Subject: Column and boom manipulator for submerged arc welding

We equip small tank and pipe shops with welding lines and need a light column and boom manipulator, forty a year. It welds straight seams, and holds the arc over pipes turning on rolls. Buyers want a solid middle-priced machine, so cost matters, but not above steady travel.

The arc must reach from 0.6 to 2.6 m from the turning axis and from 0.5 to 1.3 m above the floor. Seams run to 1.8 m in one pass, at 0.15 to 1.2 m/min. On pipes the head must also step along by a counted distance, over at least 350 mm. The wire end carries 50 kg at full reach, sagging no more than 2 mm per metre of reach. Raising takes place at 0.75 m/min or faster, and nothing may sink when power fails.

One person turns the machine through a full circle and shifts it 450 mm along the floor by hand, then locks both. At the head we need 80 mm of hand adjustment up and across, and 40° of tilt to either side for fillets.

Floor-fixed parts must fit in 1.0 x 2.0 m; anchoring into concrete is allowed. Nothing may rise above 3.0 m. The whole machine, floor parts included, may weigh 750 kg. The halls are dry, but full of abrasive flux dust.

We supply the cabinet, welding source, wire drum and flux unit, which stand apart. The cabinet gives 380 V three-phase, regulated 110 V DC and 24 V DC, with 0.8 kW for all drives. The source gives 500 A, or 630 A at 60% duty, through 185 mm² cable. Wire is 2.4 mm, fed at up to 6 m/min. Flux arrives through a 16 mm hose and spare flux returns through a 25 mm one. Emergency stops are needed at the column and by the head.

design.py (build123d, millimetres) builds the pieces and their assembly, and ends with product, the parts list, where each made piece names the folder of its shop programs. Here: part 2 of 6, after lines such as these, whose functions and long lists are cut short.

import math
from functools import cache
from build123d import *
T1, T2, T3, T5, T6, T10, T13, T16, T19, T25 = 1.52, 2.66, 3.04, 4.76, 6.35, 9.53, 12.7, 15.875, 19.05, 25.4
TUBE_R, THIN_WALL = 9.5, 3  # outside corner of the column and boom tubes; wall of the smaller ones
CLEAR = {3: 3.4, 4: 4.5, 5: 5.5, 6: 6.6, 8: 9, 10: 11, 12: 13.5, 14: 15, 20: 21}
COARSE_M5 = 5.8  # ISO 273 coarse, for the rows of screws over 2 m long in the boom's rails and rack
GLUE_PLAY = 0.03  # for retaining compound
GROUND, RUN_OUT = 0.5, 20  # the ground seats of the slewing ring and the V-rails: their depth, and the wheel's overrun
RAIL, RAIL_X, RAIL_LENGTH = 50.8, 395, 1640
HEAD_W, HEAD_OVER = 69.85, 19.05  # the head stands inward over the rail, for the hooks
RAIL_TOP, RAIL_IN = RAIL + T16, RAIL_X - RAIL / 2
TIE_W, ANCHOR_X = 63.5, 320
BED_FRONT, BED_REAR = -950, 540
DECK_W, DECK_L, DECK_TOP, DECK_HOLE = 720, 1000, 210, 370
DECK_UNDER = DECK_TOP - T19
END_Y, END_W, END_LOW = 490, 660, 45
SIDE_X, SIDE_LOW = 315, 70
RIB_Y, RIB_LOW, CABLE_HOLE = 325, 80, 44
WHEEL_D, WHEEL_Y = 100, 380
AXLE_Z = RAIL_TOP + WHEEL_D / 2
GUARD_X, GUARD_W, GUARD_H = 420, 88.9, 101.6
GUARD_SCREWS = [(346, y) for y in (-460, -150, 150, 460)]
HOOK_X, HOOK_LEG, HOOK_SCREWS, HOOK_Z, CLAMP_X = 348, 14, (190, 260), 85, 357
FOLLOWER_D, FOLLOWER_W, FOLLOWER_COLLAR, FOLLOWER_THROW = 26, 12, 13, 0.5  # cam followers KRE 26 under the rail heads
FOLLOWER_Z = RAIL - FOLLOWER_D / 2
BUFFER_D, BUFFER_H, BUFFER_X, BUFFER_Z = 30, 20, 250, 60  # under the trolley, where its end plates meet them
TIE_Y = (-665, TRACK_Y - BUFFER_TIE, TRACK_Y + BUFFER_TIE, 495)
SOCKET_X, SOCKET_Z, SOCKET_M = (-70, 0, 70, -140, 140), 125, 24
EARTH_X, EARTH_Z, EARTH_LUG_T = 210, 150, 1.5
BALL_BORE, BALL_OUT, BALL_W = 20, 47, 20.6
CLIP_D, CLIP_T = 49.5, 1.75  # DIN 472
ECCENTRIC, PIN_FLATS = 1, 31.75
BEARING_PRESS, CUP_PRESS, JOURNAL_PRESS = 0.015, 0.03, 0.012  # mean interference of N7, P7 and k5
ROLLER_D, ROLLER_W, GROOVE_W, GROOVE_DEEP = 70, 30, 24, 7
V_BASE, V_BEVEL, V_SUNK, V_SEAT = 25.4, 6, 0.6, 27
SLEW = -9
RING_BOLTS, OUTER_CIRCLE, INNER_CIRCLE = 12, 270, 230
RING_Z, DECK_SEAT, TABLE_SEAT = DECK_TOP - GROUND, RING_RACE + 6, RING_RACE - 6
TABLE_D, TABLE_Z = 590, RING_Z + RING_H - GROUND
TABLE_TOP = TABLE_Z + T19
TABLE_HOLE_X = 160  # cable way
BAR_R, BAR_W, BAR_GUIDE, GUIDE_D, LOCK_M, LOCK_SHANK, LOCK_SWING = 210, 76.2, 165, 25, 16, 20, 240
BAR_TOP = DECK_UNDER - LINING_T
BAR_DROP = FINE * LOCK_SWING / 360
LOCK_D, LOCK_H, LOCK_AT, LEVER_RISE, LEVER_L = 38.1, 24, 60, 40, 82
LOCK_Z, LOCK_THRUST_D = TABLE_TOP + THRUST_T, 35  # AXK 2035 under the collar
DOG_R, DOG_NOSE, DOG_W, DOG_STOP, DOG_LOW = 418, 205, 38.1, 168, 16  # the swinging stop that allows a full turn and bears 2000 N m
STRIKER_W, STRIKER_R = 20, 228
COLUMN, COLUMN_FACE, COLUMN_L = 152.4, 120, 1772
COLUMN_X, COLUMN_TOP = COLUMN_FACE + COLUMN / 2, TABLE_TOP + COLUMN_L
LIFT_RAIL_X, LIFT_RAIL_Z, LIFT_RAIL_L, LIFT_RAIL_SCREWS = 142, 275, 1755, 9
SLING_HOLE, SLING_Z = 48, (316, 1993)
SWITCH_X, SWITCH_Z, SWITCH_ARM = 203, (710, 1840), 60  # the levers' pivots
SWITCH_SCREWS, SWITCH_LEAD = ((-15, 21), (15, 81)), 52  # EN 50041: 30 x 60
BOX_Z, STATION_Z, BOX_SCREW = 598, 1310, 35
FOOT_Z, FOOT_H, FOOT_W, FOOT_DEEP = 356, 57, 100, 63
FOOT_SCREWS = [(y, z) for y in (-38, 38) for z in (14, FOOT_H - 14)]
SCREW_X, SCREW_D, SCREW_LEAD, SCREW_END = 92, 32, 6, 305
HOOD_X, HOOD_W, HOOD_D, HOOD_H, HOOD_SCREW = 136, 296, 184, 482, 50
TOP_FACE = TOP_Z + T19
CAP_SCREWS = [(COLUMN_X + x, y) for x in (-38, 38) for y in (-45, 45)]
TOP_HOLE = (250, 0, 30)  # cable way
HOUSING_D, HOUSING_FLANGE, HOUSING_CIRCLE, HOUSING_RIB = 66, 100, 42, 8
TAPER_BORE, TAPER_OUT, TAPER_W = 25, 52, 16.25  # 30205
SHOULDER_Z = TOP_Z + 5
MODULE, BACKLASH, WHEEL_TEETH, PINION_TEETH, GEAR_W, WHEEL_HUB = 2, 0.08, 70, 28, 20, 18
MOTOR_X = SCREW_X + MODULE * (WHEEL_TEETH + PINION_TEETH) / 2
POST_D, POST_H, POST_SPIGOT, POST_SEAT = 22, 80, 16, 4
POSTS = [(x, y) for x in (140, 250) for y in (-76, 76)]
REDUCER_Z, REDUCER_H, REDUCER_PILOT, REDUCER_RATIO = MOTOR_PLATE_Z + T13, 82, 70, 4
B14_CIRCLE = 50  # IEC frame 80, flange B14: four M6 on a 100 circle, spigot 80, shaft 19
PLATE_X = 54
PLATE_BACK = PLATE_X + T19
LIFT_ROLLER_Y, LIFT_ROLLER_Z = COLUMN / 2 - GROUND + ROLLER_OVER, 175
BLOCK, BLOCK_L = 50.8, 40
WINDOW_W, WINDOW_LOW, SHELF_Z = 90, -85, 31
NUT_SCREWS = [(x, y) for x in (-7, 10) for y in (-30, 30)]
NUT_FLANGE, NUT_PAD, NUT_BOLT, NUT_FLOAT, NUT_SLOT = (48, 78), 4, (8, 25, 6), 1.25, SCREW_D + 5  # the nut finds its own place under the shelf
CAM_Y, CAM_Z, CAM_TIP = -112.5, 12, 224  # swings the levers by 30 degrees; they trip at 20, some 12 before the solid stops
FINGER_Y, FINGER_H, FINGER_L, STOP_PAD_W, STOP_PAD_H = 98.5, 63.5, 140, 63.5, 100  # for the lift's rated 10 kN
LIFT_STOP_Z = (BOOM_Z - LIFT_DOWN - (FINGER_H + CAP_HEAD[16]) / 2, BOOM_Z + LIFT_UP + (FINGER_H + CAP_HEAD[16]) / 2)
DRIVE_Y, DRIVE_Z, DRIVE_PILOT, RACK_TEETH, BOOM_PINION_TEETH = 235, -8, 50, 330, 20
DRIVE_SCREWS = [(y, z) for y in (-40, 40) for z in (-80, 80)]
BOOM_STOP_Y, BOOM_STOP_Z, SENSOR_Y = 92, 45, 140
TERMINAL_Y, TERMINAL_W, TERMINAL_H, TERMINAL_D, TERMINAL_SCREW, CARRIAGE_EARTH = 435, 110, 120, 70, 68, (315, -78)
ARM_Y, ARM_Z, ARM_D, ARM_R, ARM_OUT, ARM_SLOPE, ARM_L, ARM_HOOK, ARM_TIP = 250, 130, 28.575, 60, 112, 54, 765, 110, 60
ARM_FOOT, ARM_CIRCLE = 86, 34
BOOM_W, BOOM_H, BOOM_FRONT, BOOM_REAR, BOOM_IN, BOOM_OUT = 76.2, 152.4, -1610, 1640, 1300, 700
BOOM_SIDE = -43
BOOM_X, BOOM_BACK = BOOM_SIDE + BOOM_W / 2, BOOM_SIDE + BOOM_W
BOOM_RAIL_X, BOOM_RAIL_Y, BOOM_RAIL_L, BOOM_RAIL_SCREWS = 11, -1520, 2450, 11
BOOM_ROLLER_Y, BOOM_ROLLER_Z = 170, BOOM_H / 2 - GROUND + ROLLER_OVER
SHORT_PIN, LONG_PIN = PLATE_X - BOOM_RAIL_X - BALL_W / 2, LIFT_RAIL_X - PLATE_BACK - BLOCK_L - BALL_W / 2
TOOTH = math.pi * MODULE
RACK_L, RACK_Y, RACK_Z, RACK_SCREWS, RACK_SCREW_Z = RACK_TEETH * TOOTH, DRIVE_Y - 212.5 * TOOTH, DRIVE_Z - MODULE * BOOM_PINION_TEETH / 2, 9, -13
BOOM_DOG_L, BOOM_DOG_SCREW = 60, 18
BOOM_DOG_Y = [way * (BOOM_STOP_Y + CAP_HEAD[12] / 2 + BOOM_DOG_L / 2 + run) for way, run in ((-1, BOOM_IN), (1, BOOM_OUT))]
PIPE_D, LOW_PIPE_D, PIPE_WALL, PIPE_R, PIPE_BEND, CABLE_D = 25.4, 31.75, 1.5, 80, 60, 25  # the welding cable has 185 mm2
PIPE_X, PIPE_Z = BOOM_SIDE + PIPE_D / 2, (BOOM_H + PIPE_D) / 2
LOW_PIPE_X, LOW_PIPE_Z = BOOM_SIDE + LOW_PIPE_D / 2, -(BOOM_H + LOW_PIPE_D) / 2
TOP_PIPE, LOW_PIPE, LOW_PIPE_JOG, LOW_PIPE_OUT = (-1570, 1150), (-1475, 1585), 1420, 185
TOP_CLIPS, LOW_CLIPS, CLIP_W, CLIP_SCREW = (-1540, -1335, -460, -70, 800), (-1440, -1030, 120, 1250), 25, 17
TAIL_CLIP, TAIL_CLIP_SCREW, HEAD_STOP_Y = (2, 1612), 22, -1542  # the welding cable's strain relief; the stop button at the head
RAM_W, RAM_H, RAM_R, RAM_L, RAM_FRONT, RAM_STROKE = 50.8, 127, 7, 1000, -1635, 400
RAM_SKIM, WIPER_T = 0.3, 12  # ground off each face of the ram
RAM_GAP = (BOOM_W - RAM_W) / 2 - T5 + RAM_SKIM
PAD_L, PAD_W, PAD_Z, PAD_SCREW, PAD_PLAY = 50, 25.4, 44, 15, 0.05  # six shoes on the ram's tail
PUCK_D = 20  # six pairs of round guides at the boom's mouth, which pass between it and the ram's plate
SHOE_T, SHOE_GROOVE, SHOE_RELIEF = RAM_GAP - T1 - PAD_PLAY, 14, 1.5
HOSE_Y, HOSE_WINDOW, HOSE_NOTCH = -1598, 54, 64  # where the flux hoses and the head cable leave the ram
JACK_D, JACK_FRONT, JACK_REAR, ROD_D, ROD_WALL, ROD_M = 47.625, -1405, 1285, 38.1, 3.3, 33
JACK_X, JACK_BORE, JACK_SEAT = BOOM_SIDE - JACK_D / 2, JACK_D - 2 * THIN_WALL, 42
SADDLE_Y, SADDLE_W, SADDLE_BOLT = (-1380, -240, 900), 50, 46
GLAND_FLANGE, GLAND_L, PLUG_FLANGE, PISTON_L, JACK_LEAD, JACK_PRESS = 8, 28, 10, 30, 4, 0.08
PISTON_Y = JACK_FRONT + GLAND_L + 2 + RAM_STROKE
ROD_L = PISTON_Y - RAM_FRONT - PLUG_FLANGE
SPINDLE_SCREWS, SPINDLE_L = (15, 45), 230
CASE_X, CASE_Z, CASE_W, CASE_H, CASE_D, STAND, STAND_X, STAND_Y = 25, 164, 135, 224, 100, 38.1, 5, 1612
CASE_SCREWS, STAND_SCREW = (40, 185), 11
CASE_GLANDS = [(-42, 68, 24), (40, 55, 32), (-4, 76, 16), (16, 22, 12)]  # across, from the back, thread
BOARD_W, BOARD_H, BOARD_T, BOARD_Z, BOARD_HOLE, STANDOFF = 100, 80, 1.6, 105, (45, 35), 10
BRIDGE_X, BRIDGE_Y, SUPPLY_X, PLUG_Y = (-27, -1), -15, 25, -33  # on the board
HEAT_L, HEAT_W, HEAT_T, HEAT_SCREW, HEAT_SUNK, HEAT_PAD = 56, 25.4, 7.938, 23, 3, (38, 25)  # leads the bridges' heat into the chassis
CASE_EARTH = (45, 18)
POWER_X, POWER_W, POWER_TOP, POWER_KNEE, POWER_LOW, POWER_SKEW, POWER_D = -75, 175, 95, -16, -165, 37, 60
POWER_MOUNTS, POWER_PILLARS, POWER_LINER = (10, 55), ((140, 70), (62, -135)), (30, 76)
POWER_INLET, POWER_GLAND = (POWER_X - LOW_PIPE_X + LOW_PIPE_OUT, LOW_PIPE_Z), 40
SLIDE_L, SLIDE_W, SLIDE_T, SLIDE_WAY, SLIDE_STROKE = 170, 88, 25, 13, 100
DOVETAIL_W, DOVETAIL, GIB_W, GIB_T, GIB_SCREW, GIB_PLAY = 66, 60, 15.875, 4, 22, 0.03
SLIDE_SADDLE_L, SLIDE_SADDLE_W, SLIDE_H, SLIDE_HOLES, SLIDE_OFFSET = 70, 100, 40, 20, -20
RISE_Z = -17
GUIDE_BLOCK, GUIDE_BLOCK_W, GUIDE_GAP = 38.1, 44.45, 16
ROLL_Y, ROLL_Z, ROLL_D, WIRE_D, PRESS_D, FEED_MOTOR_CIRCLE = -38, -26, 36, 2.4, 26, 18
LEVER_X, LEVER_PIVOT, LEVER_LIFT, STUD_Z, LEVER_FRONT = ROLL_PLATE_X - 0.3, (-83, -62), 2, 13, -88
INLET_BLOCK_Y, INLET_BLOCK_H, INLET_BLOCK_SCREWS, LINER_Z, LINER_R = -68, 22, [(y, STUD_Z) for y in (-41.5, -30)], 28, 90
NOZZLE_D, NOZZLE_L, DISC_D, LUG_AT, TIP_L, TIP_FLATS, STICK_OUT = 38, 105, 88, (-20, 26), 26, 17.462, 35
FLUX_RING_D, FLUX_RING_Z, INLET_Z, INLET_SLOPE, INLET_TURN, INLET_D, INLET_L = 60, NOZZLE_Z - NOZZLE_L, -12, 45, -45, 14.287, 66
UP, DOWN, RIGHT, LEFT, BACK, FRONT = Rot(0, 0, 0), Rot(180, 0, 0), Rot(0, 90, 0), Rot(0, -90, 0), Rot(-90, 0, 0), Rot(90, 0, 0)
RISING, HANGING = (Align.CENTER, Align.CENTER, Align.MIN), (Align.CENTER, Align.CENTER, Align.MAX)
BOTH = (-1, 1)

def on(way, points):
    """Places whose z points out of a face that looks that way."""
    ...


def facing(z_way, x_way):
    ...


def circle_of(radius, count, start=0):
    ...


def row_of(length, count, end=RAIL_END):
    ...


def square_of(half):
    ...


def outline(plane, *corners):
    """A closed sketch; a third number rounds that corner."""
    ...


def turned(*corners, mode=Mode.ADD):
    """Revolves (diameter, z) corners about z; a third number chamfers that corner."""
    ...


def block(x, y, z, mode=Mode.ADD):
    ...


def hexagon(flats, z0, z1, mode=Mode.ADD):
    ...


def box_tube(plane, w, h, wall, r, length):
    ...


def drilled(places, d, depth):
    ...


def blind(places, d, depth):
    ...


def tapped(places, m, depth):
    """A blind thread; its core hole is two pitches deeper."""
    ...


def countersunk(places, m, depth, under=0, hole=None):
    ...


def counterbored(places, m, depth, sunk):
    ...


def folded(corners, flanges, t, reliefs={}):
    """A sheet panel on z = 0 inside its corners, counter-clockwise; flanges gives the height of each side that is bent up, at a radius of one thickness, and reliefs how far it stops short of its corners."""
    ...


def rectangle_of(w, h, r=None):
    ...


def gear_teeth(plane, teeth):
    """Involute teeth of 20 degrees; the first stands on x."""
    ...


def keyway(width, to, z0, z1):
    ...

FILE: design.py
def make_thermal_pad():
    """As the board squeezes it."""
    with BuildPart() as pad:
        Box(*HEAT_PAD, STANDOFF - HEAT_T, align=RISING)
    return pad.part


def make_filter():
    with BuildPart() as disc:
        Cylinder(15, 2, align=RISING)
    return disc.part


def make_hose_coupling():
    """Its tail, for 22 mm hose, points to -z; the 25 mm suction hose plugs into its top."""
    with BuildPart() as coupling:
        turned((19, -22), (22, -22), (22, -T6 - 2), (SOCKET_M, -T6 - 2), (SOCKET_M, 0), (38, 0, 1), (38, 40, 4), (25, 40), (25, 14), (19, 14))
    return coupling.part


def make_liner_fitting():
    """Crimped on the liner's end; z = 0 is its nose, next to the rolls."""
    top = LINER_Z - ROLL_Z - GUIDE_GAP
    seat = STUD_Z + INLET_BLOCK_H / 2 - ROLL_Z - GUIDE_GAP
    with BuildPart() as fitting:
        turned((3.2, 0), (6, 0), (9, 6), (9, 11), (9.96, 11.5), (9.96, seat), (12, seat), (12, top, 0.5), (8, top), (8, seat - 2), (3.2, seat - 6))
    return fitting.part


def make_wire():
    """The wire is endless; only its length in the head is drawn."""
    with BuildPart() as wire:
        turned((0, FLUX_RING_Z - TIP_L - STICK_OUT), (WIRE_D, FLUX_RING_Z - TIP_L - STICK_OUT), (WIRE_D, LINER_Z), (0, LINER_Z))
    return wire.part


# Track


@cache
def make_rail():
    with BuildPart() as rail:
        box_tube(Plane.XZ.offset(-RAIL_LENGTH / 2), RAIL, RAIL, T6, 2 * T6, RAIL_LENGTH)
    return rail.part


@cache
def make_rail_head():
    with BuildPart() as head:
        Box(HEAD_W, RAIL_LENGTH, T16, align=RISING)
    return head.part


@cache
def make_tie():
    with BuildPart() as tie:
        Box(2 * RAIL_IN, TIE_W, T16, align=RISING)
        countersunk(on(UP, [(x * ANCHOR_X, 0, T16) for x in BOTH]), 12, T16, 0.5)  # for flush screws ISO 10642 M12 into floor anchors
    return tie.part


@cache
def make_buffer_block():
    """z = 0 is the buffer's axis."""
    with BuildPart() as piece:
        block((-T19, T19), (-T25 / 2, T25 / 2), (T3 + T16 - BUFFER_Z, BUFFER_D / 2 + 1))
        drilled([Pos(0, T25 / 2, 0) * BACK], 8, T25)
    return piece.part


def make_bed():
    with BuildPart() as bed:
        extrude(outline(Plane.XY, (-RAIL_IN, BED_FRONT), (RAIL_IN, BED_FRONT), (RAIL_IN, BED_REAR), (-RAIL_IN, BED_REAR)), T3)
        drilled(on(UP, [(x * ANCHOR_X, y, T3) for x in BOTH for y in TIE_Y]), 18, T3)
    return bed.part


# Trolley

DOG_PLACE = Rot(0, 0, SLEW - 90) * Pos(DOG_R, 0, 0)


def make_deck():
    with BuildPart() as deck:
        extrude(outline(Plane.XY, *rectangle_of(DECK_W, DECK_L, 6)), T19)
        drilled([Pos(0, 0, T19)], DECK_HOLE, T19)
        drilled([Pos(0, 0, T19)], DECK_SEAT, GROUND)
        drilled(on(UP, [(x, y, T19) for x, y in circle_of(INNER_CIRCLE, RING_BOLTS)]), 10, T19)
        tapped(on(DOWN, [(side * x, y) for side in BOTH for x, y in GUARD_SCREWS]), 6, 13)
        drilled([DOG_PLACE * DOWN], 8, T19)
    return deck.part


def lock_holes(places, reach):
    """For the set screws that lock the eccentric pins; the places lie on the pins' axes, that far under the edge."""
    mouths = [p * Pos(0, 0, reach) for p in places]
    drilled(mouths, 6, reach)
    if reach > 32:
        blind(mouths, CLEAR[6], reach - 24)


@cache
def make_side_plate():
    with BuildPart() as plate:
        block((-T19, 0), (T13 - END_Y, END_Y - T13), (SIDE_LOW - AXLE_Z, DECK_UNDER - AXLE_Z))
        drilled(on(RIGHT, [(0, y * WHEEL_Y, 0) for y in BOTH]), BALL_BORE, T19)
        lock_holes(on(DOWN, [(-T19 / 2, y * WHEEL_Y, 0) for y in BOTH]), AXLE_Z - SIDE_LOW)
    return plate.part


@cache
def make_end_plate(rear=False):
    with BuildPart() as plate:
        extrude(outline(Plane.XZ, (-END_W / 2, END_LOW, 8), (END_W / 2, END_LOW, 8), (END_W / 2, DECK_UNDER), (-END_W / 2, DECK_UNDER)), T13)
        drilled(on(BACK, [(side * x, 0, HOOK_Z) for side in BOTH for x in HOOK_SCREWS]), 12, T13)
        if rear:
            drilled(on(BACK, [(x, 0, SOCKET_Z) for x in SOCKET_X]), SOCKET_M, T13)
            drilled(on(BACK, [(x * EARTH_X, 0, EARTH_Z) for x in BOTH]), 6, T13)
    return plate.part


@cache
def make_rib():
    with BuildPart() as rib:
        block((T19 - SIDE_X, SIDE_X - T19), (-T13 / 2, T13 / 2), (RIB_LOW, DECK_UNDER))
        drilled([Pos(0, T13 / 2, SOCKET_Z) * BACK], CABLE_HOLE, T13)
        notch = RIB_Y * math.tan(math.radians(SLEW))  # for the slew dog
        extrude(outline(Plane.XZ, (notch - 42, DECK_UNDER), (notch - 42, DECK_UNDER - DOG_LOW - 4, 6), (notch + 42, DECK_UNDER - DOG_LOW - 4, 6), (notch + 42, DECK_UNDER)), T13, both=True, mode=Mode.SUBTRACT)
    return rib.part


@cache
def make_guard():
    """Its heel lies on the y axis."""
    with BuildPart() as guard:
        extrude(outline(Plane.XZ, (0, 0), (GUARD_W, 0), (GUARD_W, T5), (T5, T5), (T5, GUARD_H), (0, GUARD_H)), DECK_L / 2, both=True)
        drilled(on(DOWN, [(GUARD_X - x, y) for x, y in GUARD_SCREWS]), CLEAR[6], T5)
    return guard.part


@cache
def make_hook():
    """The leg carries a roller under the rail's head; the jaw over it takes a parking screw."""
    tail, leg, foot, jaw, top = HOOK_SCREWS[0] - 22, HOOK_X - HOOK_LEG, FOLLOWER_Z - 14, RAIL_TOP + 10, HOOK_Z + 22
    with BuildPart() as hook:
        extrude(outline(Plane.XZ, (tail, HOOK_Z - 22, 8), (leg, HOOK_Z - 22, 8), (leg, foot, 3), (HOOK_X, foot, 3), (HOOK_X, jaw, 3), (CLAMP_X + 17, jaw, 3), (CLAMP_X + 17, top, 6), (tail, top, 8)), T25 / 2, both=True)
        drilled(on(BACK, [(x, T25 / 2, HOOK_Z) for x in HOOK_SCREWS]), CLEAR[12], T25)
        drilled([Pos(HOOK_X, 0, FOLLOWER_Z) * RIGHT], FOLLOWER_COLLAR, HOOK_LEG)
        drilled([Pos(CLAMP_X, 0, top)], 10, top - jaw)
    return hook.part


def bearing_seat(near, far):
    """The bore for a 3204 bearing about z = 0, from its open end: circlip groove, seat and shoulder."""
    w, d = BALL_W / 2, BALL_OUT - BEARING_PRESS
    return [(d, far, 0.6), (d, w + 2), (CLIP_D, w + 2), (CLIP_D, w), (d, w), (d, -w), (41, -w), (41, near)]


@cache
def make_wheel():
    flange = RAIL_IN - HEAD_OVER - 1 - SIDE_X - SHORT_PIN - BALL_W / 2
    with BuildPart() as wheel:
        turned((WHEEL_D + 16, -17, 1.5), (WHEEL_D + 16, flange, 2), (WHEEL_D, flange), (WHEEL_D, 20, 1.5), *bearing_seat(-17, 20))
    return wheel.part


@cache
def make_roller():
    w, root = ROLLER_W / 2, ROLLER_D - 2 * GROOVE_DEEP
    with BuildPart() as roller:
        turned((ROLLER_D, -w, 0.6), (ROLLER_D, -GROOVE_W / 2), (root, GROOVE_DEEP - GROOVE_W / 2), (root, GROOVE_W / 2 - GROOVE_DEEP), (ROLLER_D, GROOVE_W / 2), (ROLLER_D, w, 0.6), *bearing_seat(-w, w))
    return roller.part


def pin_shank(grip):
    return [(0, -grip - 21), (16, -grip - 21, 1.2), (16, -grip - 1.5), (13.6, -grip - 1.5), (13.6, 1 - grip), (BALL_BORE - 0.03, 1 - grip, 0.6), (BALL_BORE - 0.03, 0)]


def pin_journal(reach):
    end = reach + BALL_W - 0.6
    return [(27, reach - 6), (27, reach), (BALL_BORE, reach), (BALL_BORE, end, 0.6), (13.6, end), (13.6, end + 2.5), (16, end + 2.5), (16, end + 11, 1.2), (0, end + 11)]


@cache
def make_pin(reach=SHORT_PIN, grip=T19):
    """Turning the hexagon sets the roller against its rail; z = 0 is the face that it stands on."""
    with BuildPart() as journal:
        turned((0, reach - 6), *pin_journal(reach))
    with BuildPart() as pin:
        turned(*pin_shank(grip), (0, 0))
        hexagon(PIN_FLATS, 0, reach - 6)
        with Locations((ECCENTRIC, 0, 0)):
            add(journal.part)
    return pin.part


def make_long_pin():
    return make_pin(LONG_PIN, T19 + BLOCK_L)


# Slewing joint

TABLE_SCREWS = circle_of(OUTER_CIRCLE, RING_BOLTS)[1:]  # the column stands on the twelfth
LEVER_SEAT = Pos(LOCK_D / 2 - 5, 0, LOCK_H - 5 / math.tan(math.radians(LEVER_RISE))) * Rot(0, 90 - LEVER_RISE, 0)


def make_turntable():
    with BuildPart() as table:
        Cylinder(TABLE_D / 2, T19, align=RISING)
        countersunk(on(UP, [(x, y, T19) for x, y in TABLE_SCREWS]), 10, T19)
        turned((TABLE_SEAT, 0), (TABLE_D, 0), (TABLE_D, GROUND), (TABLE_SEAT, GROUND), mode=Mode.SUBTRACT)
        drilled([Pos(0, 0, T19)], LOCK_SHANK + 0.5, T19)
        drilled([Pos(TABLE_HOLE_X, 0, T19)], CABLE_HOLE, T19)
        drilled(on(UP, [(0, y * BAR_GUIDE, T19) for y in BOTH]), 16, T19)
    return table.part


def make_clamp_bar():
    """Drawn up under the deck, it locks the slew, and its tongue strikes the slew dog; z = 0 is its top."""
    with BuildPart() as bar:
        with BuildSketch():
            Circle(BAR_R)
            Rectangle(BAR_W, 2 * BAR_R + 2, mode=Mode.INTERSECT)
            add(outline(Plane.XY, (-STRIKER_W / 2, 0), (STRIKER_W / 2, 0), (STRIKER_W / 2, STRIKER_R, 2), (-STRIKER_W / 2, STRIKER_R, 2)))
            with Locations(*[(0, y * BAR_GUIDE) for y in BOTH]):
                SlotOverall(GUIDE_D + 4, GUIDE_D, rotation=90, mode=Mode.SUBTRACT)
        extrude(amount=-T25)
        drilled([UP], LOCK_M, T25)
    return bar.part


@cache
def make_guide_bolt():
    length, d = TABLE_Z - BAR_TOP + T25 + BAR_DROP, GUIDE_D - 0.06
    with BuildPart() as bolt:
        turned((0, -18.5), (16, -18.5, 1.2), (16, -2.5), (13.6, -2.5), (13.6, 0), (d, 0, 0.3), (d, length), (0, length))
        hexagon(PIN_FLATS, length, length + 10)
    return bolt.part


def make_lock_bolt():
    """z = 0 lies on the thrust bearing."""
    low, clip, d = BAR_TOP - T25 - 4 - LOCK_Z, TABLE_Z - LOCK_Z - 0.2, LOCK_SHANK - 0.03
    with BuildPart() as bolt:
        groove = [(d, clip - 1.3), (LOCK_SHANK - 1, clip - 1.3), (LOCK_SHANK - 1, clip), (d, clip)]  # DIN 471
        turned((0, low), (LOCK_M, low, 1.2), (LOCK_M, clip - 5), (d, clip - 5, 0.8), *groove, (d, 0), (LOCK_D, 0, 0.5), (LOCK_D, LOCK_H - 10 / math.tan(math.radians(LEVER_RISE))), (LOCK_D - 20, LOCK_H), (0, LOCK_H))
        blind([LEVER_SEAT * Pos(0, 0, 1)], 10, 19)
    return bolt.part


def make_lock_lever():
    with BuildPart() as lever:
        turned((0, -15), (10 - GLUE_PLAY, -15, 0.8), (10 - GLUE_PLAY, 6), (15, LEVER_L - 30), (15, LEVER_L, 2.5), (0, LEVER_L))
    return lever.part


def make_slew_dog():
    """The clamp bar's tongue swings it aside until it lies on a stop."""
    w = DOG_W / 2
    with BuildPart() as dog:
        extrude(outline(Plane.XY, (14, w, 10), (-DOG_NOSE, w, 2), (-DOG_NOSE, -w, 2), (14, -w, 10)), T13)
        drilled([DOWN], 10, T13)
    return dog.part


@cache
def make_dog_stop():
    with BuildPart() as stop:
        Box(T25, T19, DOG_LOW + 4, align=RISING)
    return stop.part


# Column

SWITCH_PLACES = [Pos(SWITCH_X, -COLUMN / 2, z) * FRONT * Rot(0, 0, turn) for z, turn in zip(SWITCH_Z, (180, 0))]
BOX_PLACES = [Pos(COLUMN_FACE + COLUMN, 0, z) * RIGHT * Rot(0, 0, 90) for z in (BOX_Z, STATION_Z)]
LIFT_RAIL_PLACES = [Pos(LIFT_RAIL_X, side * (COLUMN / 2 - GROUND), LIFT_RAIL_Z) * facing((0, side, 0), (0, 0, 1)) for side in BOTH]
LIFT_STOP_PLACES = on(BACK, [(COLUMN_X, COLUMN / 2, z) for z in LIFT_STOP_Z])
SLING_PLACES = [Pos(COLUMN_X, side * COLUMN / 2, z) * way for side, way in zip(BOTH, (FRONT, BACK)) for z in SLING_Z]
LIFT_RAIL_SEATS = [((-COLUMN / 2 - RUN_OUT, LIFT_RAIL_X + V_SEAT / 2 - COLUMN_X), (side * (COLUMN / 2 - GROUND), side * (COLUMN / 2 + RUN_OUT)), (-RUN_OUT, COLUMN_L + RUN_OUT)) for side in BOTH]


def make_column():
    own = lambda places: [Pos(-COLUMN_X, 0, -TABLE_TOP) * p for p in places]
    with BuildPart() as column:
        box_tube(Plane.XY, COLUMN, COLUMN, T6, TUBE_R, COLUMN_L)
        for seat in LIFT_RAIL_SEATS:
            block(*seat, Mode.SUBTRACT)
        drilled(own(SLING_PLACES), SLING_HOLE, T6)
        drilled(own([p * Pos(x, 0, 0) for p in LIFT_RAIL_PLACES for x in row_of(LIFT_RAIL_L, LIFT_RAIL_SCREWS)]), 5, T6)
        drilled(own([p * Pos(x, y, 0) for p in SWITCH_PLACES for x, y in SWITCH_SCREWS]), 5, T6)
        drilled(own([p * Pos(0, SWITCH_LEAD, 0) for p in SWITCH_PLACES]), 11, T6)
        drilled(own([p * Pos(x * BOX_SCREW, 0, 0) for p in BOX_PLACES for x in BOTH]), 5, T6)
        drilled(own(BOX_PLACES), 36, T6)
        drilled(own(on(LEFT, [(COLUMN_FACE, y, FOOT_Z + z) for y, z in FOOT_SCREWS])), 6, T6)
    return column.part


def make_column_cap():
    with BuildPart() as cap:
        extrude(outline(Plane.XY, *rectangle_of(COLUMN, COLUMN, TUBE_R)), T19)
        drilled(on(UP, [(x - COLUMN_X, y, T19) for x, y in CAP_SCREWS]), 12, T19)
        drilled([Pos(TOP_HOLE[0] - COLUMN_X, TOP_HOLE[1], T19)], TOP_HOLE[2], T19)
    return cap.part


@cache
def make_v_rail(length, screws, hole=None):
    w = V_BASE / 2
    with BuildPart() as rail:
        extrude(outline(Plane.YZ, (-w, 0), (w, 0), (w, T16 - V_BEVEL), (w - V_BEVEL, T16), (V_BEVEL - w, T16), (-w, T16 - V_BEVEL)), length)
        countersunk(on(UP, [(x, 0, T16) for x in row_of(length, screws)]), 5, T16, V_SUNK, hole)
    return rail.part


def make_lift_rail():
    return make_v_rail(LIFT_RAIL_L, LIFT_RAIL_SCREWS)


def make_boom_rail():
    return make_v_rail(BOOM_RAIL_L, BOOM_RAIL_SCREWS, COARSE_M5)


@cache
def make_stop_pad():
    with BuildPart() as pad:
        Box(STOP_PAD_W, STOP_PAD_H, T19, align=RISING)
        drilled([DOWN], 16, T19)
    return pad.part


@cache
def make_post():
    """Its spigots set the gears' centre distance."""
    d, spigot = POST_SPIGOT - 0.03, POST_SEAT - 0.5
    with BuildPart() as post:
        turned((CLEAR[10], -spigot), (d, -spigot, 0.5), (d, 0), (POST_D, 0, 0.5), (POST_D, POST_H, 0.5), (d, POST_H), (d, POST_H + spigot, 0.5), (CLEAR[10], POST_H + spigot))
    return post.part


def make_foot_bracket():
    """Holds the screw's floating bearing, a 6204; its origin is on the screw's axis."""
    back = COLUMN_FACE - SCREW_X
    with BuildPart() as bracket:
        extrude(outline(Plane.XY, (back - FOOT_DEEP, -FOOT_W / 2, 4), (back, -FOOT_W / 2), (back, FOOT_W / 2), (back - FOOT_DEEP, FOOT_W / 2, 4)), FOOT_H)
        drilled([Pos(0, 0, FOOT_H)], 25, FOOT_H)
        drilled([Pos(0, 0, FOOT_H)], BALL_OUT, 19)  # H7; the bearing floats 3 over the floor
        drilled(on(LEFT, [(back - FOOT_DEEP, y, z) for y, z in FOOT_SCREWS]), CLEAR[6], FOOT_DEEP)
    return bracket.part


# Lift drive


def make_top_plate():
    """Its origin is on the screw's axis."""
    w, d = HOOD_W - 2 * T1 - 0.4, HOOD_D - 2 * T1 - 1
    top = lambda points: on(UP, [(x - SCREW_X, y, T19) for x, y in points])
    with BuildPart() as plate:
        extrude(outline(Plane.XY, *[(x + HOOD_X - SCREW_X, y, r) for x, y, r in rectangle_of(w, d, 5)]), T19)
        drilled(top([(x, y) for x in (8, 26) for y in range(-72, 73, 18)]), 11, T19)  # the motor's air inlet
        drilled(top([(SCREW_X, 0)]), HOUSING_D, T19)
        drilled(top([(SCREW_X + x, y) for x, y in circle_of(HOUSING_CIRCLE, 4, 45)]), 8, T19)
        drilled(top(CAP_SCREWS), CLEAR[12], T19)
        drilled(top(POSTS), 10, T19)
        drilled(top(POSTS), POST_SPIGOT, POST_SEAT)
        drilled(top([TOP_HOLE[:2]]), TOP_HOLE[2], T19)
        for side, way in zip(BOTH, (LEFT, RIGHT)):
            tapped(on(way, [(HOOD_X - SCREW_X + side * w / 2, y * HOOD_SCREW, T19 / 2) for y in BOTH]), 5, 10)
    return plate.part


def make_bearing_housing():
    """Two 30205 back to back; z = 0 is the face of the top plate."""
    rib = SHOULDER_Z + TAPER_W - TOP_FACE
    low, top, seat = rib - 15, rib + HOUSING_RIB + 15, TAPER_OUT - CUP_PRESS
    with BuildPart() as housing:
        turned((HOUSING_D - 0.04, low, 1), (HOUSING_D - 0.04, 0), (HOUSING_FLANGE, 0, 0.5), (HOUSING_FLANGE, 12, 0.5), (HOUSING_D, 12), (HOUSING_D, top, 0.5),
               (seat, top, 0.8), (seat, rib + HOUSING_RIB), (44, rib + HOUSING_RIB), (44, rib), (seat, rib), (seat, low, 0.8))
        drilled(on(UP, [(x, y, 12) for x, y in circle_of(HOUSING_CIRCLE, 4, 45)]), CLEAR[8], 12)
    return housing.part


def make_lift_wheel():
    top = WHEEL_HUB + GEAR_W
    with BuildPart() as wheel:
        extrude(gear_teeth(Plane.XY.offset(WHEEL_HUB), WHEEL_TEETH), GEAR_W)
        turned((0, 0), (38, 0, 0.5), (38, WHEEL_HUB), (0, WHEEL_HUB))
        turned((0, 0), (TAPER_BORE + 1.2, 0), (TAPER_BORE + 0.02, 0.6), (TAPER_BORE + 0.02, top), (0, top), mode=Mode.SUBTRACT)
        keyway(8, 15.8, 0, top)
    return wheel.part


@cache
def make_pinion(teeth, bore, wide, hub):
    top = wide + 12
    with BuildPart() as pinion:
        extrude(gear_teeth(Plane.XY, teeth), wide)
        turned((0, wide), (hub, wide), (hub, top, 0.5), (0, top))
        turned((0, 0), (bore + 0.02, 0), (bore + 0.02, top - 0.6), (bore + 1.2, top), (0, top), mode=Mode.SUBTRACT)
        keyway(6, bore / 2 + 2.8, 0, top)
        drilled([Pos(0, hub / 2, wide + 6) * BACK], 5, hub / 2)
    return pinion.part


def make_lift_pinion():
    return make_pinion(PINION_TEETH, 20, GEAR_W + 2, 38)


def make_boom_pinion():
    return make_pinion(BOOM_PINION_TEETH, 18, GEAR_W, 33)


def make_motor_plate():
    """Its origin is on the motor's axis."""
    xs, y = [x - MOTOR_X for x, _ in POSTS], POSTS[-1][1] + 13
    with BuildPart() as plate:
        extrude(outline(Plane.XY, (min(xs) - 15, -y, 10), (max(xs) + 15, -y, 10), (max(xs) + 15, -25, 5), (48, -20, 5), (48, 20, 5), (max(xs) + 15, 25, 5), (max(xs) + 15, y, 10), (min(xs) - 15, y, 10)), T13)
        drilled([Pos(0, 0, T13)], REDUCER_PILOT, T13)
        drilled(on(UP, [(x, y, T13) for x, y in circle_of(B14_CIRCLE, 4, 45)]), CLEAR[6], T13)
        drilled(on(UP, [(x - MOTOR_X, y, T13) for x, y in POSTS]), CLEAR[10], T13)
        drilled(on(DOWN, [(x - MOTOR_X, y) for x, y in POSTS]), POST_SPIGOT, POST_SEAT)
    return plate.part


@cache
def make_hood_half():
    """Two halves are welded along the middle; y = 0 is the lower rim."""
    w, d = HOOD_W / 2, HOOD_D / 2
    with BuildPart() as half:
        folded([(-w, 0), (w, 0), (w, HOOD_H), (-w, HOOD_H)], {1: d, 2: d, 3: d}, T1)
        drilled([Pos(w, 2 + T19 / 2, d - HOOD_SCREW) * RIGHT], CLEAR[5], HOOD_W)
        with BuildSketch(Plane.XZ.offset(-HOOD_H)):
            with Locations((0, d - 38)), GridLocations(16, 0, 13, 1):
                SlotOverall(50, 6, rotation=90)  # vents
        extrude(amount=T1, mode=Mode.SUBTRACT)
    return half.part


# Carriage

LIFT_PINS = [(y * LIFT_ROLLER_Y, z * LIFT_ROLLER_Z) for y in BOTH for z in BOTH]
BOOM_PINS = [(y * BOOM_ROLLER_Y, z * BOOM_ROLLER_Z) for y in BOTH for z in BOTH]
ARM_SCREWS = circle_of(ARM_CIRCLE, 4, ARM_SLOPE + 45)
TERMINAL_PLACE = Pos(PLATE_BACK, TERMINAL_Y, 0) * RIGHT


def make_carriage_plate():
    ear, top, band, tail = (88, 156), LIFT_ROLLER_Z + 35, 152, TERMINAL_Y + TERMINAL_W / 2 + 3
    back = lambda points: on(RIGHT, [(T19, y, z) for y, z in points])
    with BuildPart() as plate:
        extrude(outline(Plane.YZ, (-205, -band, 12), (-ear[1], -band, 6), (-ear[1], -top, 6), (-ear[0], -top, 6), (-ear[0], -125, 10), (ear[0], -125, 10), (ear[0], -top, 6), (ear[1], -top, 6), (ear[1], -band, 6),
                        (205, -band, 12), (295, -105, 12), (tail, -TERMINAL_SCREW - 10, 12), (tail, TERMINAL_SCREW + 10, 12), (296, 95, 12), (296, 176, 20), (ear[1], 176, 6), (ear[1], top, 6), (ear[0], top, 6), (ear[0], 125, 10),
                        (-ear[0], 125, 10), (-ear[0], top, 6), (-ear[1], top, 6), (-ear[1], band, 6), (-205, band, 12)), T19)
        extrude(outline(Plane.YZ, (-WINDOW_W / 2, WINDOW_LOW, 10), (WINDOW_W / 2, WINDOW_LOW, 10), (WINDOW_W / 2, SHELF_Z + T19, 2), (-WINDOW_W / 2, SHELF_Z + T19, 2)), T19, mode=Mode.SUBTRACT)
        drilled(back(LIFT_PINS + BOOM_PINS), BALL_BORE, T19)
        for y, z in BOOM_PINS:
            lock_holes([Pos(T19 / 2, y, z) * (UP if z > 0 else DOWN)], (176 if min(y, z) > 0 else band) - BOOM_ROLLER_Z)
        drilled(back([(DRIVE_Y, DRIVE_Z)]), DRIVE_PILOT, T19)
        drilled(back([(DRIVE_Y + y, DRIVE_Z + z) for y, z in DRIVE_SCREWS]), 8, T19)
        drilled(back([(side * y, BOOM_STOP_Z) for side in BOTH for y in (BOOM_STOP_Y, SENSOR_Y)]), 12, T19)
        drilled(back([(ARM_Y + y, ARM_Z + z) for y, z in ARM_SCREWS] + [CARRIAGE_EARTH]), 6, T19)
        drilled(back([(TERMINAL_Y, z * TERMINAL_SCREW) for z in BOTH]), 5, T19)
    return plate.part


@cache
def make_roller_block():
    with BuildPart() as piece:
        Box(BLOCK, BLOCK, BLOCK_L, align=RISING)
        drilled([Pos(0, 0, BLOCK_L)], BALL_BORE, BLOCK_L)
        lock_holes([Pos(0, 0, BLOCK_L / 2) * BACK], BLOCK / 2)
    return piece.part


def make_nut_shelf():
    """Its origin is on the screw's axis."""
    near, far, w = PLATE_X - SCREW_X, COLUMN_FACE - 4 - SCREW_X, WINDOW_W / 2 - 2
    with BuildPart() as shelf:
        with BuildSketch():
            add(outline(Plane.XY, (near, -w), (far, -w, 3), (far, w, 3), (near, w)))
            with Locations((far, 0)):
                SlotCenterToCenter(2 * far, NUT_SLOT, mode=Mode.SUBTRACT)
        extrude(amount=T19)
        drilled(on(UP, [(x, y, T19) for x, y in NUT_SCREWS]), NUT_BOLT[0] + 2 * NUT_FLOAT, T19)
    return shelf.part


def make_nut_pad():
    """The shelf slides on it and beds into it, so that the nut bears no side load."""
    with BuildPart() as pad:
        with BuildSketch():
            RectangleRounded(*NUT_FLANGE, 6)
            with Locations((NUT_FLANGE[0] / 2, 0)):
                SlotCenterToCenter(NUT_FLANGE[0], NUT_SLOT, mode=Mode.SUBTRACT)
            with Locations(*NUT_SCREWS):
                Circle(NUT_BOLT[0] / 2 + 0.2, mode=Mode.SUBTRACT)
        extrude(amount=NUT_PAD)
    return pad.part


def make_switch_cam():
    tip = CAM_TIP - PLATE_BACK
    with BuildPart() as cam:
        extrude(outline(Plane.XZ, (0, -46), (tip - 36, -46, 5), (tip, -5, 5), (tip, 5, 5), (tip - 36, 46, 5), (0, 46)), T10)
    return cam.part


def make_stop_finger():
    with BuildPart() as finger:
        block((0, FINGER_L), (0, T19), (-FINGER_H / 2, FINGER_H / 2))
    return finger.part


def make_pinion_guard():
    """Fills the gap between carriage and boom round the pinion, down to 4 over the rack's teeth."""
    low, r = RACK_Z - DRIVE_Z + MODULE + 4, DRIVE_PILOT / 2 + 1
    with BuildPart() as guard:
        extrude(outline(Plane.YZ, (-40, low), (-r, low), (-r, r, r - 4), (r, r, r - 4), (r, low), (40, low), (40, 38, 20), (-40, 38, 20)), -T19)
    return guard.part


def make_arm_foot():
    with BuildPart() as foot:
        Cylinder(ARM_FOOT / 2, T6, align=RISING)
        drilled([Pos(0, 0, T6)], ARM_D + 0.4, T6)
        drilled(on(UP, [(x, y, T6) for x, y in ARM_SCREWS]), CLEAR[6], T6)
    return foot.part


def bent_tube(d, wall, start, heading, *moves):
    """Sweeps a tube; a move is a straight's length, or a bend (angle, radius, the way that it turns toward)."""
    spot, heading = Vector(start), Vector(heading)
    with BuildSketch(Plane(spot, z_dir=heading)) as section:
        Circle(d / 2)
        Circle(d / 2 - wall, mode=Mode.SUBTRACT)
    with BuildLine() as path:
        for move in moves:
            if isinstance(move, tuple):
                angle, radius, toward = math.radians(move[0]), move[1], Vector(move[2])
                edge = TangentArc(spot, spot + heading * radius * math.sin(angle) + toward * radius * (1 - math.cos(angle)), tangent=heading)
            else:
                edge = Line(spot, spot + heading * move)
            spot, heading = edge @ 1, edge % 1
    sweep(section.sketch, path.wire())


ARM_RISE = (0, math.cos(math.radians(ARM_SLOPE)), math.sin(math.radians(ARM_SLOPE)))
ARM_PATH = ((1, 0, 0), (1, 0, 0), ARM_OUT - ARM_R - 1, (90, ARM_R, ARM_RISE), ARM_L, (ARM_HOOK, ARM_R, (0, ARM_RISE[2], -ARM_RISE[1])), ARM_TIP)
JOG_SIN, JOG_COS = math.sin(math.radians(PIPE_BEND)), math.cos(math.radians(PIPE_BEND))
JOG_SLANT = (LOW_PIPE_OUT - 2 * PIPE_R * (1 - JOG_COS)) / JOG_SIN
JOG_HALF = PIPE_R * JOG_SIN + JOG_SLANT * JOG_COS / 2
LOW_PIPE_PATH = ((0, 0, 0), (0, 1, 0), LOW_PIPE_JOG - JOG_HALF - LOW_PIPE[0], (PIPE_BEND, PIPE_R, (-1, 0, 0)), JOG_SLANT, (PIPE_BEND, PIPE_R, (JOG_COS, JOG_SIN, 0)), LOW_PIPE[1] - LOW_PIPE_JOG - JOG_HALF)


def make_cable_arm():
    with BuildPart() as arm:
        bent_tube(ARM_D, 2, *ARM_PATH)
    return arm.part


# Boom


def round_ram(x, y):
    """The places of six pads on the ram's faces, two on each side, one below and one above."""
    w, h = RAM_W / 2 - RAM_SKIM, RAM_H / 2 - RAM_SKIM
    sides = [Pos(x + side * w, y, z * PAD_Z) * facing((side, 0, 0), (0, 1, 0)) for side in BOTH for z in BOTH]
    return sides + [Pos(x, y, side * h) * facing((0, 0, side), (0, 1, 0)) for side in BOTH]


BOOM_RAIL_PLACES = [Pos(BOOM_RAIL_X, BOOM_RAIL_Y, side * (BOOM_H / 2 - GROUND)) * facing((0, 0, side), (0, 1, 0)) for side in BOTH]
BOOM_RAIL_SEATS = [((BOOM_RAIL_X - V_SEAT / 2 - BOOM_X, BOOM_W / 2 + RUN_OUT), (BOOM_RAIL_Y - RUN_OUT, BOOM_RAIL_Y + BOOM_RAIL_L + RUN_OUT), (side * (BOOM_H / 2 - GROUND), side * (BOOM_H / 2 + RUN_OUT)))
                   for side in BOTH]

CLIP_PLACES, LOW_CLIP_PLACES = [Pos(PIPE_X, y, PIPE_Z) for y in TOP_CLIPS], [Pos(LOW_PIPE_X, y, LOW_PIPE_Z) * DOWN for y in LOW_CLIPS]
TAIL_CLIP_PLACE = Pos(*TAIL_CLIP, -BOOM_H / 2) * Rot(0, 180, 0)
CLIP_SEATS = [*on(LEFT, [(BOOM_SIDE, y, side * (BOOM_H / 2 - CLIP_SCREW)) for side, ys in ((1, TOP_CLIPS), (-1, LOW_CLIPS)) for y in ys]), TAIL_CLIP_PLACE * Pos(TAIL_CLIP_SCREW, 0, 0)]
SADDLE_SEATS = on(LEFT, [(BOOM_SIDE, y, z * SADDLE_BOLT) for y in SADDLE_Y for z in BOTH])
RACK_SEATS = on(RIGHT, [(BOOM_BACK, RACK_Y + y, RACK_Z + RACK_SCREW_Z) for y in row_of(RACK_L, RACK_SCREWS)])
DOG_SEATS = on(RIGHT, [(BOOM_BACK, y + side * BOOM_DOG_SCREW, BOOM_STOP_Z) for y in BOOM_DOG_Y for side in BOTH])
GUIDE_PLACES = [p * Pos(x * PAD_SCREW, 0, PAD_PLAY) for x in (1, -1) for p in round_ram(BOOM_X, BOOM_FRONT + 2 + PAD_L / 2)]
GUIDE_SEATS = [p * Pos(0, 0, RAM_GAP - PAD_PLAY + T5) for p in GUIDE_PLACES]
HEAD_STOP_PLACE = Pos(BOOM_BACK, HEAD_STOP_Y, 0) * RIGHT
POWER_SEATS = on(LEFT, [(BOOM_SIDE, BOOM_REAR - POWER_D / 2, z) for z in POWER_MOUNTS])


def make_boom():
    own = lambda places: [Pos(-BOOM_X, 0, 0) * p for p in places]
    with BuildPart() as boom:
        box_tube(Plane.XZ.offset(-BOOM_REAR), BOOM_W, BOOM_H, T5, TUBE_R, BOOM_REAR - BOOM_FRONT)
        for seat in BOOM_RAIL_SEATS:
            block(*seat, Mode.SUBTRACT)
        drilled(own([p * Pos(x, 0, 0) for p in BOOM_RAIL_PLACES for x in row_of(BOOM_RAIL_L, BOOM_RAIL_SCREWS)]), 5, T5)
        drilled(own(CLIP_SEATS + RACK_SEATS + DOG_SEATS + SADDLE_SEATS + [HEAD_STOP_PLACE * Pos(x * BOX_SCREW, 0, 0) for x in BOTH]), 5, T5)
        drilled(own(GUIDE_SEATS), 6, T5)
        drilled([Pos(BOOM_W / 2, HOSE_Y, 0) * RIGHT], HOSE_NOTCH, T5)
    return boom.part


def make_rack():
    """Its pitch line is the y axis."""
    slope, half = math.tan(math.radians(20)), (TOOTH / 2 + BACKLASH) / 2
    gap = [(side * (half + z * slope), z) for side, z in ((-1, MODULE), (-1, -1.25 * MODULE), (1, -1.25 * MODULE), (1, MODULE))]
    teeth = [((k + 0.5) * TOOTH + y, z) for k in range(RACK_TEETH) for y, z in gap]
    with BuildPart() as rack:
        extrude(outline(Plane.YZ, (0, MODULE - T25), (RACK_L, MODULE - T25), (RACK_L, MODULE), *teeth[::-1], (0, MODULE)), T19)
        countersunk(on(RIGHT, [(T19, y, RACK_SCREW_Z) for y in row_of(RACK_L, RACK_SCREWS)]), 5, T19, hole=COARSE_M5)
    return rack.part


@cache
def make_boom_dog():
    with BuildPart() as dog:
        block((0, T19), (-BOOM_DOG_L / 2, BOOM_DOG_L / 2), (-T19 / 2, T19 / 2))
        countersunk(on(RIGHT, [(T19, y * BOOM_DOG_SCREW, 0) for y in BOTH]), 5, T19)
    return dog.part


def make_tube(d, wall, length):
    with BuildPart() as tube:
        turned((d - 2 * wall, 0), (d, 0), (d, length), (d - 2 * wall, length))
    return tube.part


def make_top_pipe():
    return make_tube(PIPE_D, PIPE_WALL, TOP_PIPE[1] - TOP_PIPE[0])


def make_low_pipe():
    with BuildPart() as pipe:
        bent_tube(LOW_PIPE_D, PIPE_WALL, *LOW_PIPE_PATH)
    return pipe.part


@cache
def make_pipe_clip(d=PIPE_D):
    """Its origin is on the pipe's axis."""
    r = d / 2
    with BuildPart() as clip:
        with BuildSketch(Plane.XZ):
            Circle(r + T1)
            Circle(r, mode=Mode.SUBTRACT)
            Rectangle(2 * d, d, align=(Align.CENTER, Align.MIN), mode=Mode.INTERSECT)
            with Locations((-r, 0)):
                Rectangle(T1, r + CLIP_SCREW + 9, align=Align.MAX)
        extrude(amount=CLIP_W / 2, both=True)
        drilled([Pos(-r - T1, 0, -r - CLIP_SCREW) * LEFT], CLEAR[5], T1)
    return clip.part


def make_low_pipe_clip():
    return make_pipe_clip(LOW_PIPE_D)


@cache
def make_jack_saddle():
    """Its origin is on the jack's axis; the feet lie on the boom at +x."""
    r, foot = JACK_D / 2, SADDLE_BOLT + 13
    with BuildPart() as saddle:
        with BuildSketch(Plane.XZ):
            Circle(r + T2)
            Circle(r, mode=Mode.SUBTRACT)
            Rectangle(JACK_D, 2 * JACK_D, align=(Align.MAX, Align.CENTER), mode=Mode.INTERSECT)
            leg = outline(Plane.XY, (0, r), (r, r, 2 * T2), (r, foot), (r - T2, foot), (r - T2, r + T2, T2), (0, r + T2))
            add([leg, mirror(leg, Plane.XZ, mode=Mode.PRIVATE)])
        extrude(amount=SADDLE_W / 2, both=True)
        drilled(on(RIGHT, [(r, 0, z * SADDLE_BOLT) for z in BOTH]), CLEAR[5], T2)
    return saddle.part


def make_jack_tube():
    """z = 0 is its front end."""
    with BuildPart() as tube:
        add(make_tube(JACK_D, THIN_WALL, JACK_REAR - JACK_FRONT))
        blind([DOWN, Pos(0, 0, JACK_REAR - JACK_FRONT)], JACK_SEAT, GLAND_L + 2)
        drilled(on(RIGHT, [(JACK_D / 2, 0, PISTON_Y + PISTON_L - JACK_FRONT + z) for z in SPINDLE_SCREWS]), CLEAR[5], 2 * THIN_WALL)
    return tube.part


def make_jack_gland():
    with BuildPart() as gland:
        bore, fit = ROD_D + 0.25, JACK_SEAT + JACK_PRESS
        turned((bore, -GLAND_FLANGE, 0.5), (JACK_D - 0.5, -GLAND_FLANGE, 1), (JACK_D - 0.5, 0), (fit, 0), (fit, GLAND_L, 0.5), (bore, GLAND_L))
    return gland.part


def make_jack_cap():
    with BuildPart() as cap:
        fit = JACK_SEAT + JACK_PRESS
        turned((21, -8, 1), (JACK_D - 0.5, -8, 2), (JACK_D - 0.5, 0), (fit, 0), (fit, 20, 0.8), (21, 20))
    return cap.part


def make_jack_rod():
    with BuildPart() as rod:
        add(make_tube(ROD_D, ROD_WALL, ROD_L))
        drilled([DOWN, Pos(0, 0, ROD_L)], ROD_M, 23)
    return rod.part


def make_rod_plug():
    with BuildPart() as plug:
        end = PLUG_FLANGE + 20
        turned((12, 0), (ROD_D, 0, 0.5), (ROD_D, PLUG_FLANGE), (30.6, PLUG_FLANGE), (30.6, PLUG_FLANGE + 2.5), (ROD_M, PLUG_FLANGE + 2.5), (ROD_M, end, 1.2), (12, end))
    return plug.part


# Ram

RAM_PLATE_Z = RISE_Z + SLIDE_OFFSET
SHOE_PLACES = round_ram(0, RAM_L - PAD_L / 2)
WINDOW_PLACE = Pos(RAM_W / 2 - RAM_SKIM, HOSE_Y - RAM_FRONT, 0) * RIGHT


def make_ram():
    w, h = RAM_W / 2 - RAM_SKIM, RAM_H / 2 - RAM_SKIM
    with BuildPart() as ram:
        box_tube(Plane.XZ.offset(-RAM_L), RAM_W, RAM_H, THIN_WALL, RAM_R, RAM_L)
        block((-w, w), (0, RAM_L), (-h, h), Mode.INTERSECT)
        drilled([p * Pos(x * PAD_SCREW, 0, 0) for p in SHOE_PLACES for x in BOTH], 3, THIN_WALL)
        drilled([WINDOW_PLACE], HOSE_WINDOW, THIN_WALL)
    return ram.part


def make_ram_plate():
    w, ear = SLIDE_W / 2, JACK_X - BOOM_X
    with BuildPart() as plate:
        extrude(outline(Plane.XZ, (-w, RISE_Z - SLIDE_L / 2, 5), (w, RISE_Z - SLIDE_L / 2, 5), (w, RAM_H / 2 + 8, 5), (-w, RAM_H / 2 + 8, 5), (-w, 21, 5), (ear - 21, 21, 18), (ear - 21, -21, 18), (-w, -21, 5)), T13)
        drilled([Pos(ear, 0, 0) * BACK], CLEAR[12], T13)
        drilled(on(BACK, [(x, 0, RAM_PLATE_Z + z) for x, z in square_of(SLIDE_HOLES)]), 6, T13)
    return plate.part


@cache
def make_ram_guide():
    """A self-locking set screw in the boom's wall holds it and takes up the play; z = 0 is its running face."""
    with BuildPart() as guide:
        turned((0, 0), (PUCK_D, 0, 0.5), (PUCK_D, T6, 0.5), (0, T6))
        blind([Pos(0, 0, T6)], 6.2, 3)
    return guide.part


@cache
def make_ram_shoe():
    """The groove straddles the boom's weld bead and the tips of the screws in its walls."""
    with BuildPart() as shoe:
        Box(PAD_L, PAD_W, SHOE_T, align=RISING)
        block((-PAD_L / 2, PAD_L / 2), (-SHOE_GROOVE / 2, SHOE_GROOVE / 2), (SHOE_T - SHOE_RELIEF, SHOE_T), Mode.SUBTRACT)
        countersunk(on(UP, [(x * PAD_SCREW, 0, SHOE_T - SHOE_RELIEF) for x in BOTH]), 3, SHOE_T)
    return shoe.part


@cache
def make_shoe_shim():
    """Cut in several gauges; the fitter takes those that suit the boom's bore."""
    with BuildPart() as shim:
        extrude(outline(Plane.XY, *rectangle_of(PAD_L, PAD_W, 2)), T1)
        drilled(on(UP, [(x * PAD_SCREW, 0, T1) for x in BOTH]), CLEAR[3], T1)
    return shim.part


def make_ram_wiper():
    """Keeps flux out of the boom's mouth; it is open where the hoses pass."""
    with BuildPart() as wiper:
        with BuildSketch():
            RectangleRounded(BOOM_W, BOOM_H, TUBE_R)
            RectangleRounded(RAM_W - 2 * RAM_SKIM, RAM_H - 2 * RAM_SKIM, RAM_R - 1, mode=Mode.SUBTRACT)
            Rectangle(BOOM_W, HOSE_NOTCH, align=(Align.MIN, Align.CENTER), mode=Mode.SUBTRACT)
        extrude(amount=-WIPER_T)
    return wiper.part


# Rear boxes


def make_stand():
    high = CASE_Z - BOOM_H / 2
    with BuildPart() as stand:
        Box(STAND, STAND, high, align=RISING)
        tapped(on(UP, [(x, y, high) for x, y in square_of(STAND_SCREW)]), 6, 15)
    return stand.part


@cache
def make_inlet_spacer():
    with BuildPart() as spacer:
        Cylinder(T25 / 2, BOOM_SIDE - POWER_X, align=RISING)
        tapped([Pos(0, 0, BOOM_SIDE - POWER_X)], 8, 17)
    return spacer.part


HEAT_PLACE = Pos(sum(BRIDGE_X) / 2, BOARD_Z + BRIDGE_Y, T3)


def make_case_chassis():
    """Back and floor of the terminal case; y = 0 is the floor, and z points to the boom's front."""
    w = CASE_W / 2 - T1 - 0.1
    with BuildPart() as chassis:
        folded([(-w, 0), (w, 0), (w, CASE_H - 4), (-w, CASE_H - 4)], {0: CASE_D - 4, 1: 30, 3: 30}, T3)
        drilled(on(RIGHT, [(w, y, 20) for y in CASE_SCREWS]), 3, 2 * w)
        for x, z, m in CASE_GLANDS:
            drilled([Pos(x, 0, z) * FRONT], m + 0.5, T3)
        drilled(on(FRONT, [(STAND_X - CASE_X + x, 0, BOOM_REAR - STAND_Y + z) for x, z in square_of(STAND_SCREW)]), CLEAR[6], T3)
        drilled(on(DOWN, [(x * BOARD_HOLE[0], BOARD_Z + y * BOARD_HOLE[1]) for x in BOTH for y in BOTH]), CLEAR[3], T3)
        drilled(on(DOWN, [CASE_EARTH]), CLEAR[6], T3)
        drilled([HEAT_PLACE * Pos(x * HEAT_SCREW, 0, 0) for x in BOTH], 3, T3)
    return chassis.part


def make_case_cover():
    w = CASE_W / 2
    with BuildPart() as cover:
        folded([(-w, 0), (w, 0), (w, CASE_H), (-w, CASE_H)], {1: CASE_D, 2: CASE_D, 3: CASE_D}, T1)
        drilled(on(RIGHT, [(w, y, CASE_D - 20) for y in CASE_SCREWS]), CLEAR[3], CASE_W)
    return cover.part


def make_board():
    with BuildPart() as board:
        extrude(outline(Plane.XY, *rectangle_of(BOARD_W, BOARD_H)), BOARD_T)
        drilled(on(DOWN, [(x * BOARD_HOLE[0], y * BOARD_HOLE[1]) for x in BOTH for y in BOTH]), 3.2, BOARD_T)
    return board.part


def make_heat_block():
    with BuildPart() as piece:
        Box(HEAT_L, HEAT_W, HEAT_T, align=RISING)
        counterbored(on(UP, [(x * HEAT_SCREW, 0, HEAT_T) for x in BOTH]), 3, HEAT_T, HEAT_SUNK)
    return piece.part


def power_corners(less=0):
    """The inlet box seen from the rear, counter-clockwise from its inner knee."""
    w = POWER_W - less
    return [(0, POWER_KNEE), (POWER_SKEW, POWER_LOW), (w + POWER_SKEW, POWER_LOW), (w, POWER_KNEE), (w, POWER_TOP), (0, POWER_TOP)]


def make_inlet_box():
    """Welding current and wire come in here; z = 0 is its front."""
    with BuildPart() as box:
        folded(power_corners(2 * T1 + 0.1), {side: POWER_D - T1 for side in (0, 1, 2, 4, 5)}, T1, {0: (3, 0), 1: (0, 16), 2: (0, 3), 5: (0, 3)})
        drilled(on(LEFT, [(0, y, POWER_D / 2) for y in POWER_MOUNTS]), CLEAR[8], T1)
        drilled(on(DOWN, POWER_PILLARS), CLEAR[5], T1)
        drilled(on(DOWN, [POWER_LINER]), 16.5, T1)
        drilled(on(DOWN, [POWER_INLET]), LOW_PIPE_D + 1, T1)
    return box.part


def make_inlet_lid():
    mirrored = lambda points: [(-x, y) for x, y in points]
    with BuildPart() as lid:
        folded(mirrored(power_corners()[::-1]), {1: POWER_D}, T1)
        drilled(on(DOWN, mirrored(POWER_PILLARS)), CLEAR[5], T1)
        drilled(on(DOWN, mirrored([POWER_LINER])), 16.5, T1)
        drilled(on(DOWN, mirrored([POWER_INLET])), POWER_GLAND + 0.5, T1)
    return lid.part


# Head slides

FLANK = 1 / math.tan(math.radians(DOVETAIL))
GIB_Z = SLIDE_WAY + 0.6
GIB, GIB_THICK = (GIB_W - GIB_T * FLANK) * math.sin(math.radians(DOVETAIL)), GIB_T / math.sin(math.radians(DOVETAIL))  # as it stands in the saddle
GIB_SEAT = GIB_THICK + (GIB / 2 - 2.6) * FLANK


def flank(z):
    """Half the dovetail's width at that height."""
    return DOVETAIL_W / 2 - (SLIDE_T - z) * FLANK
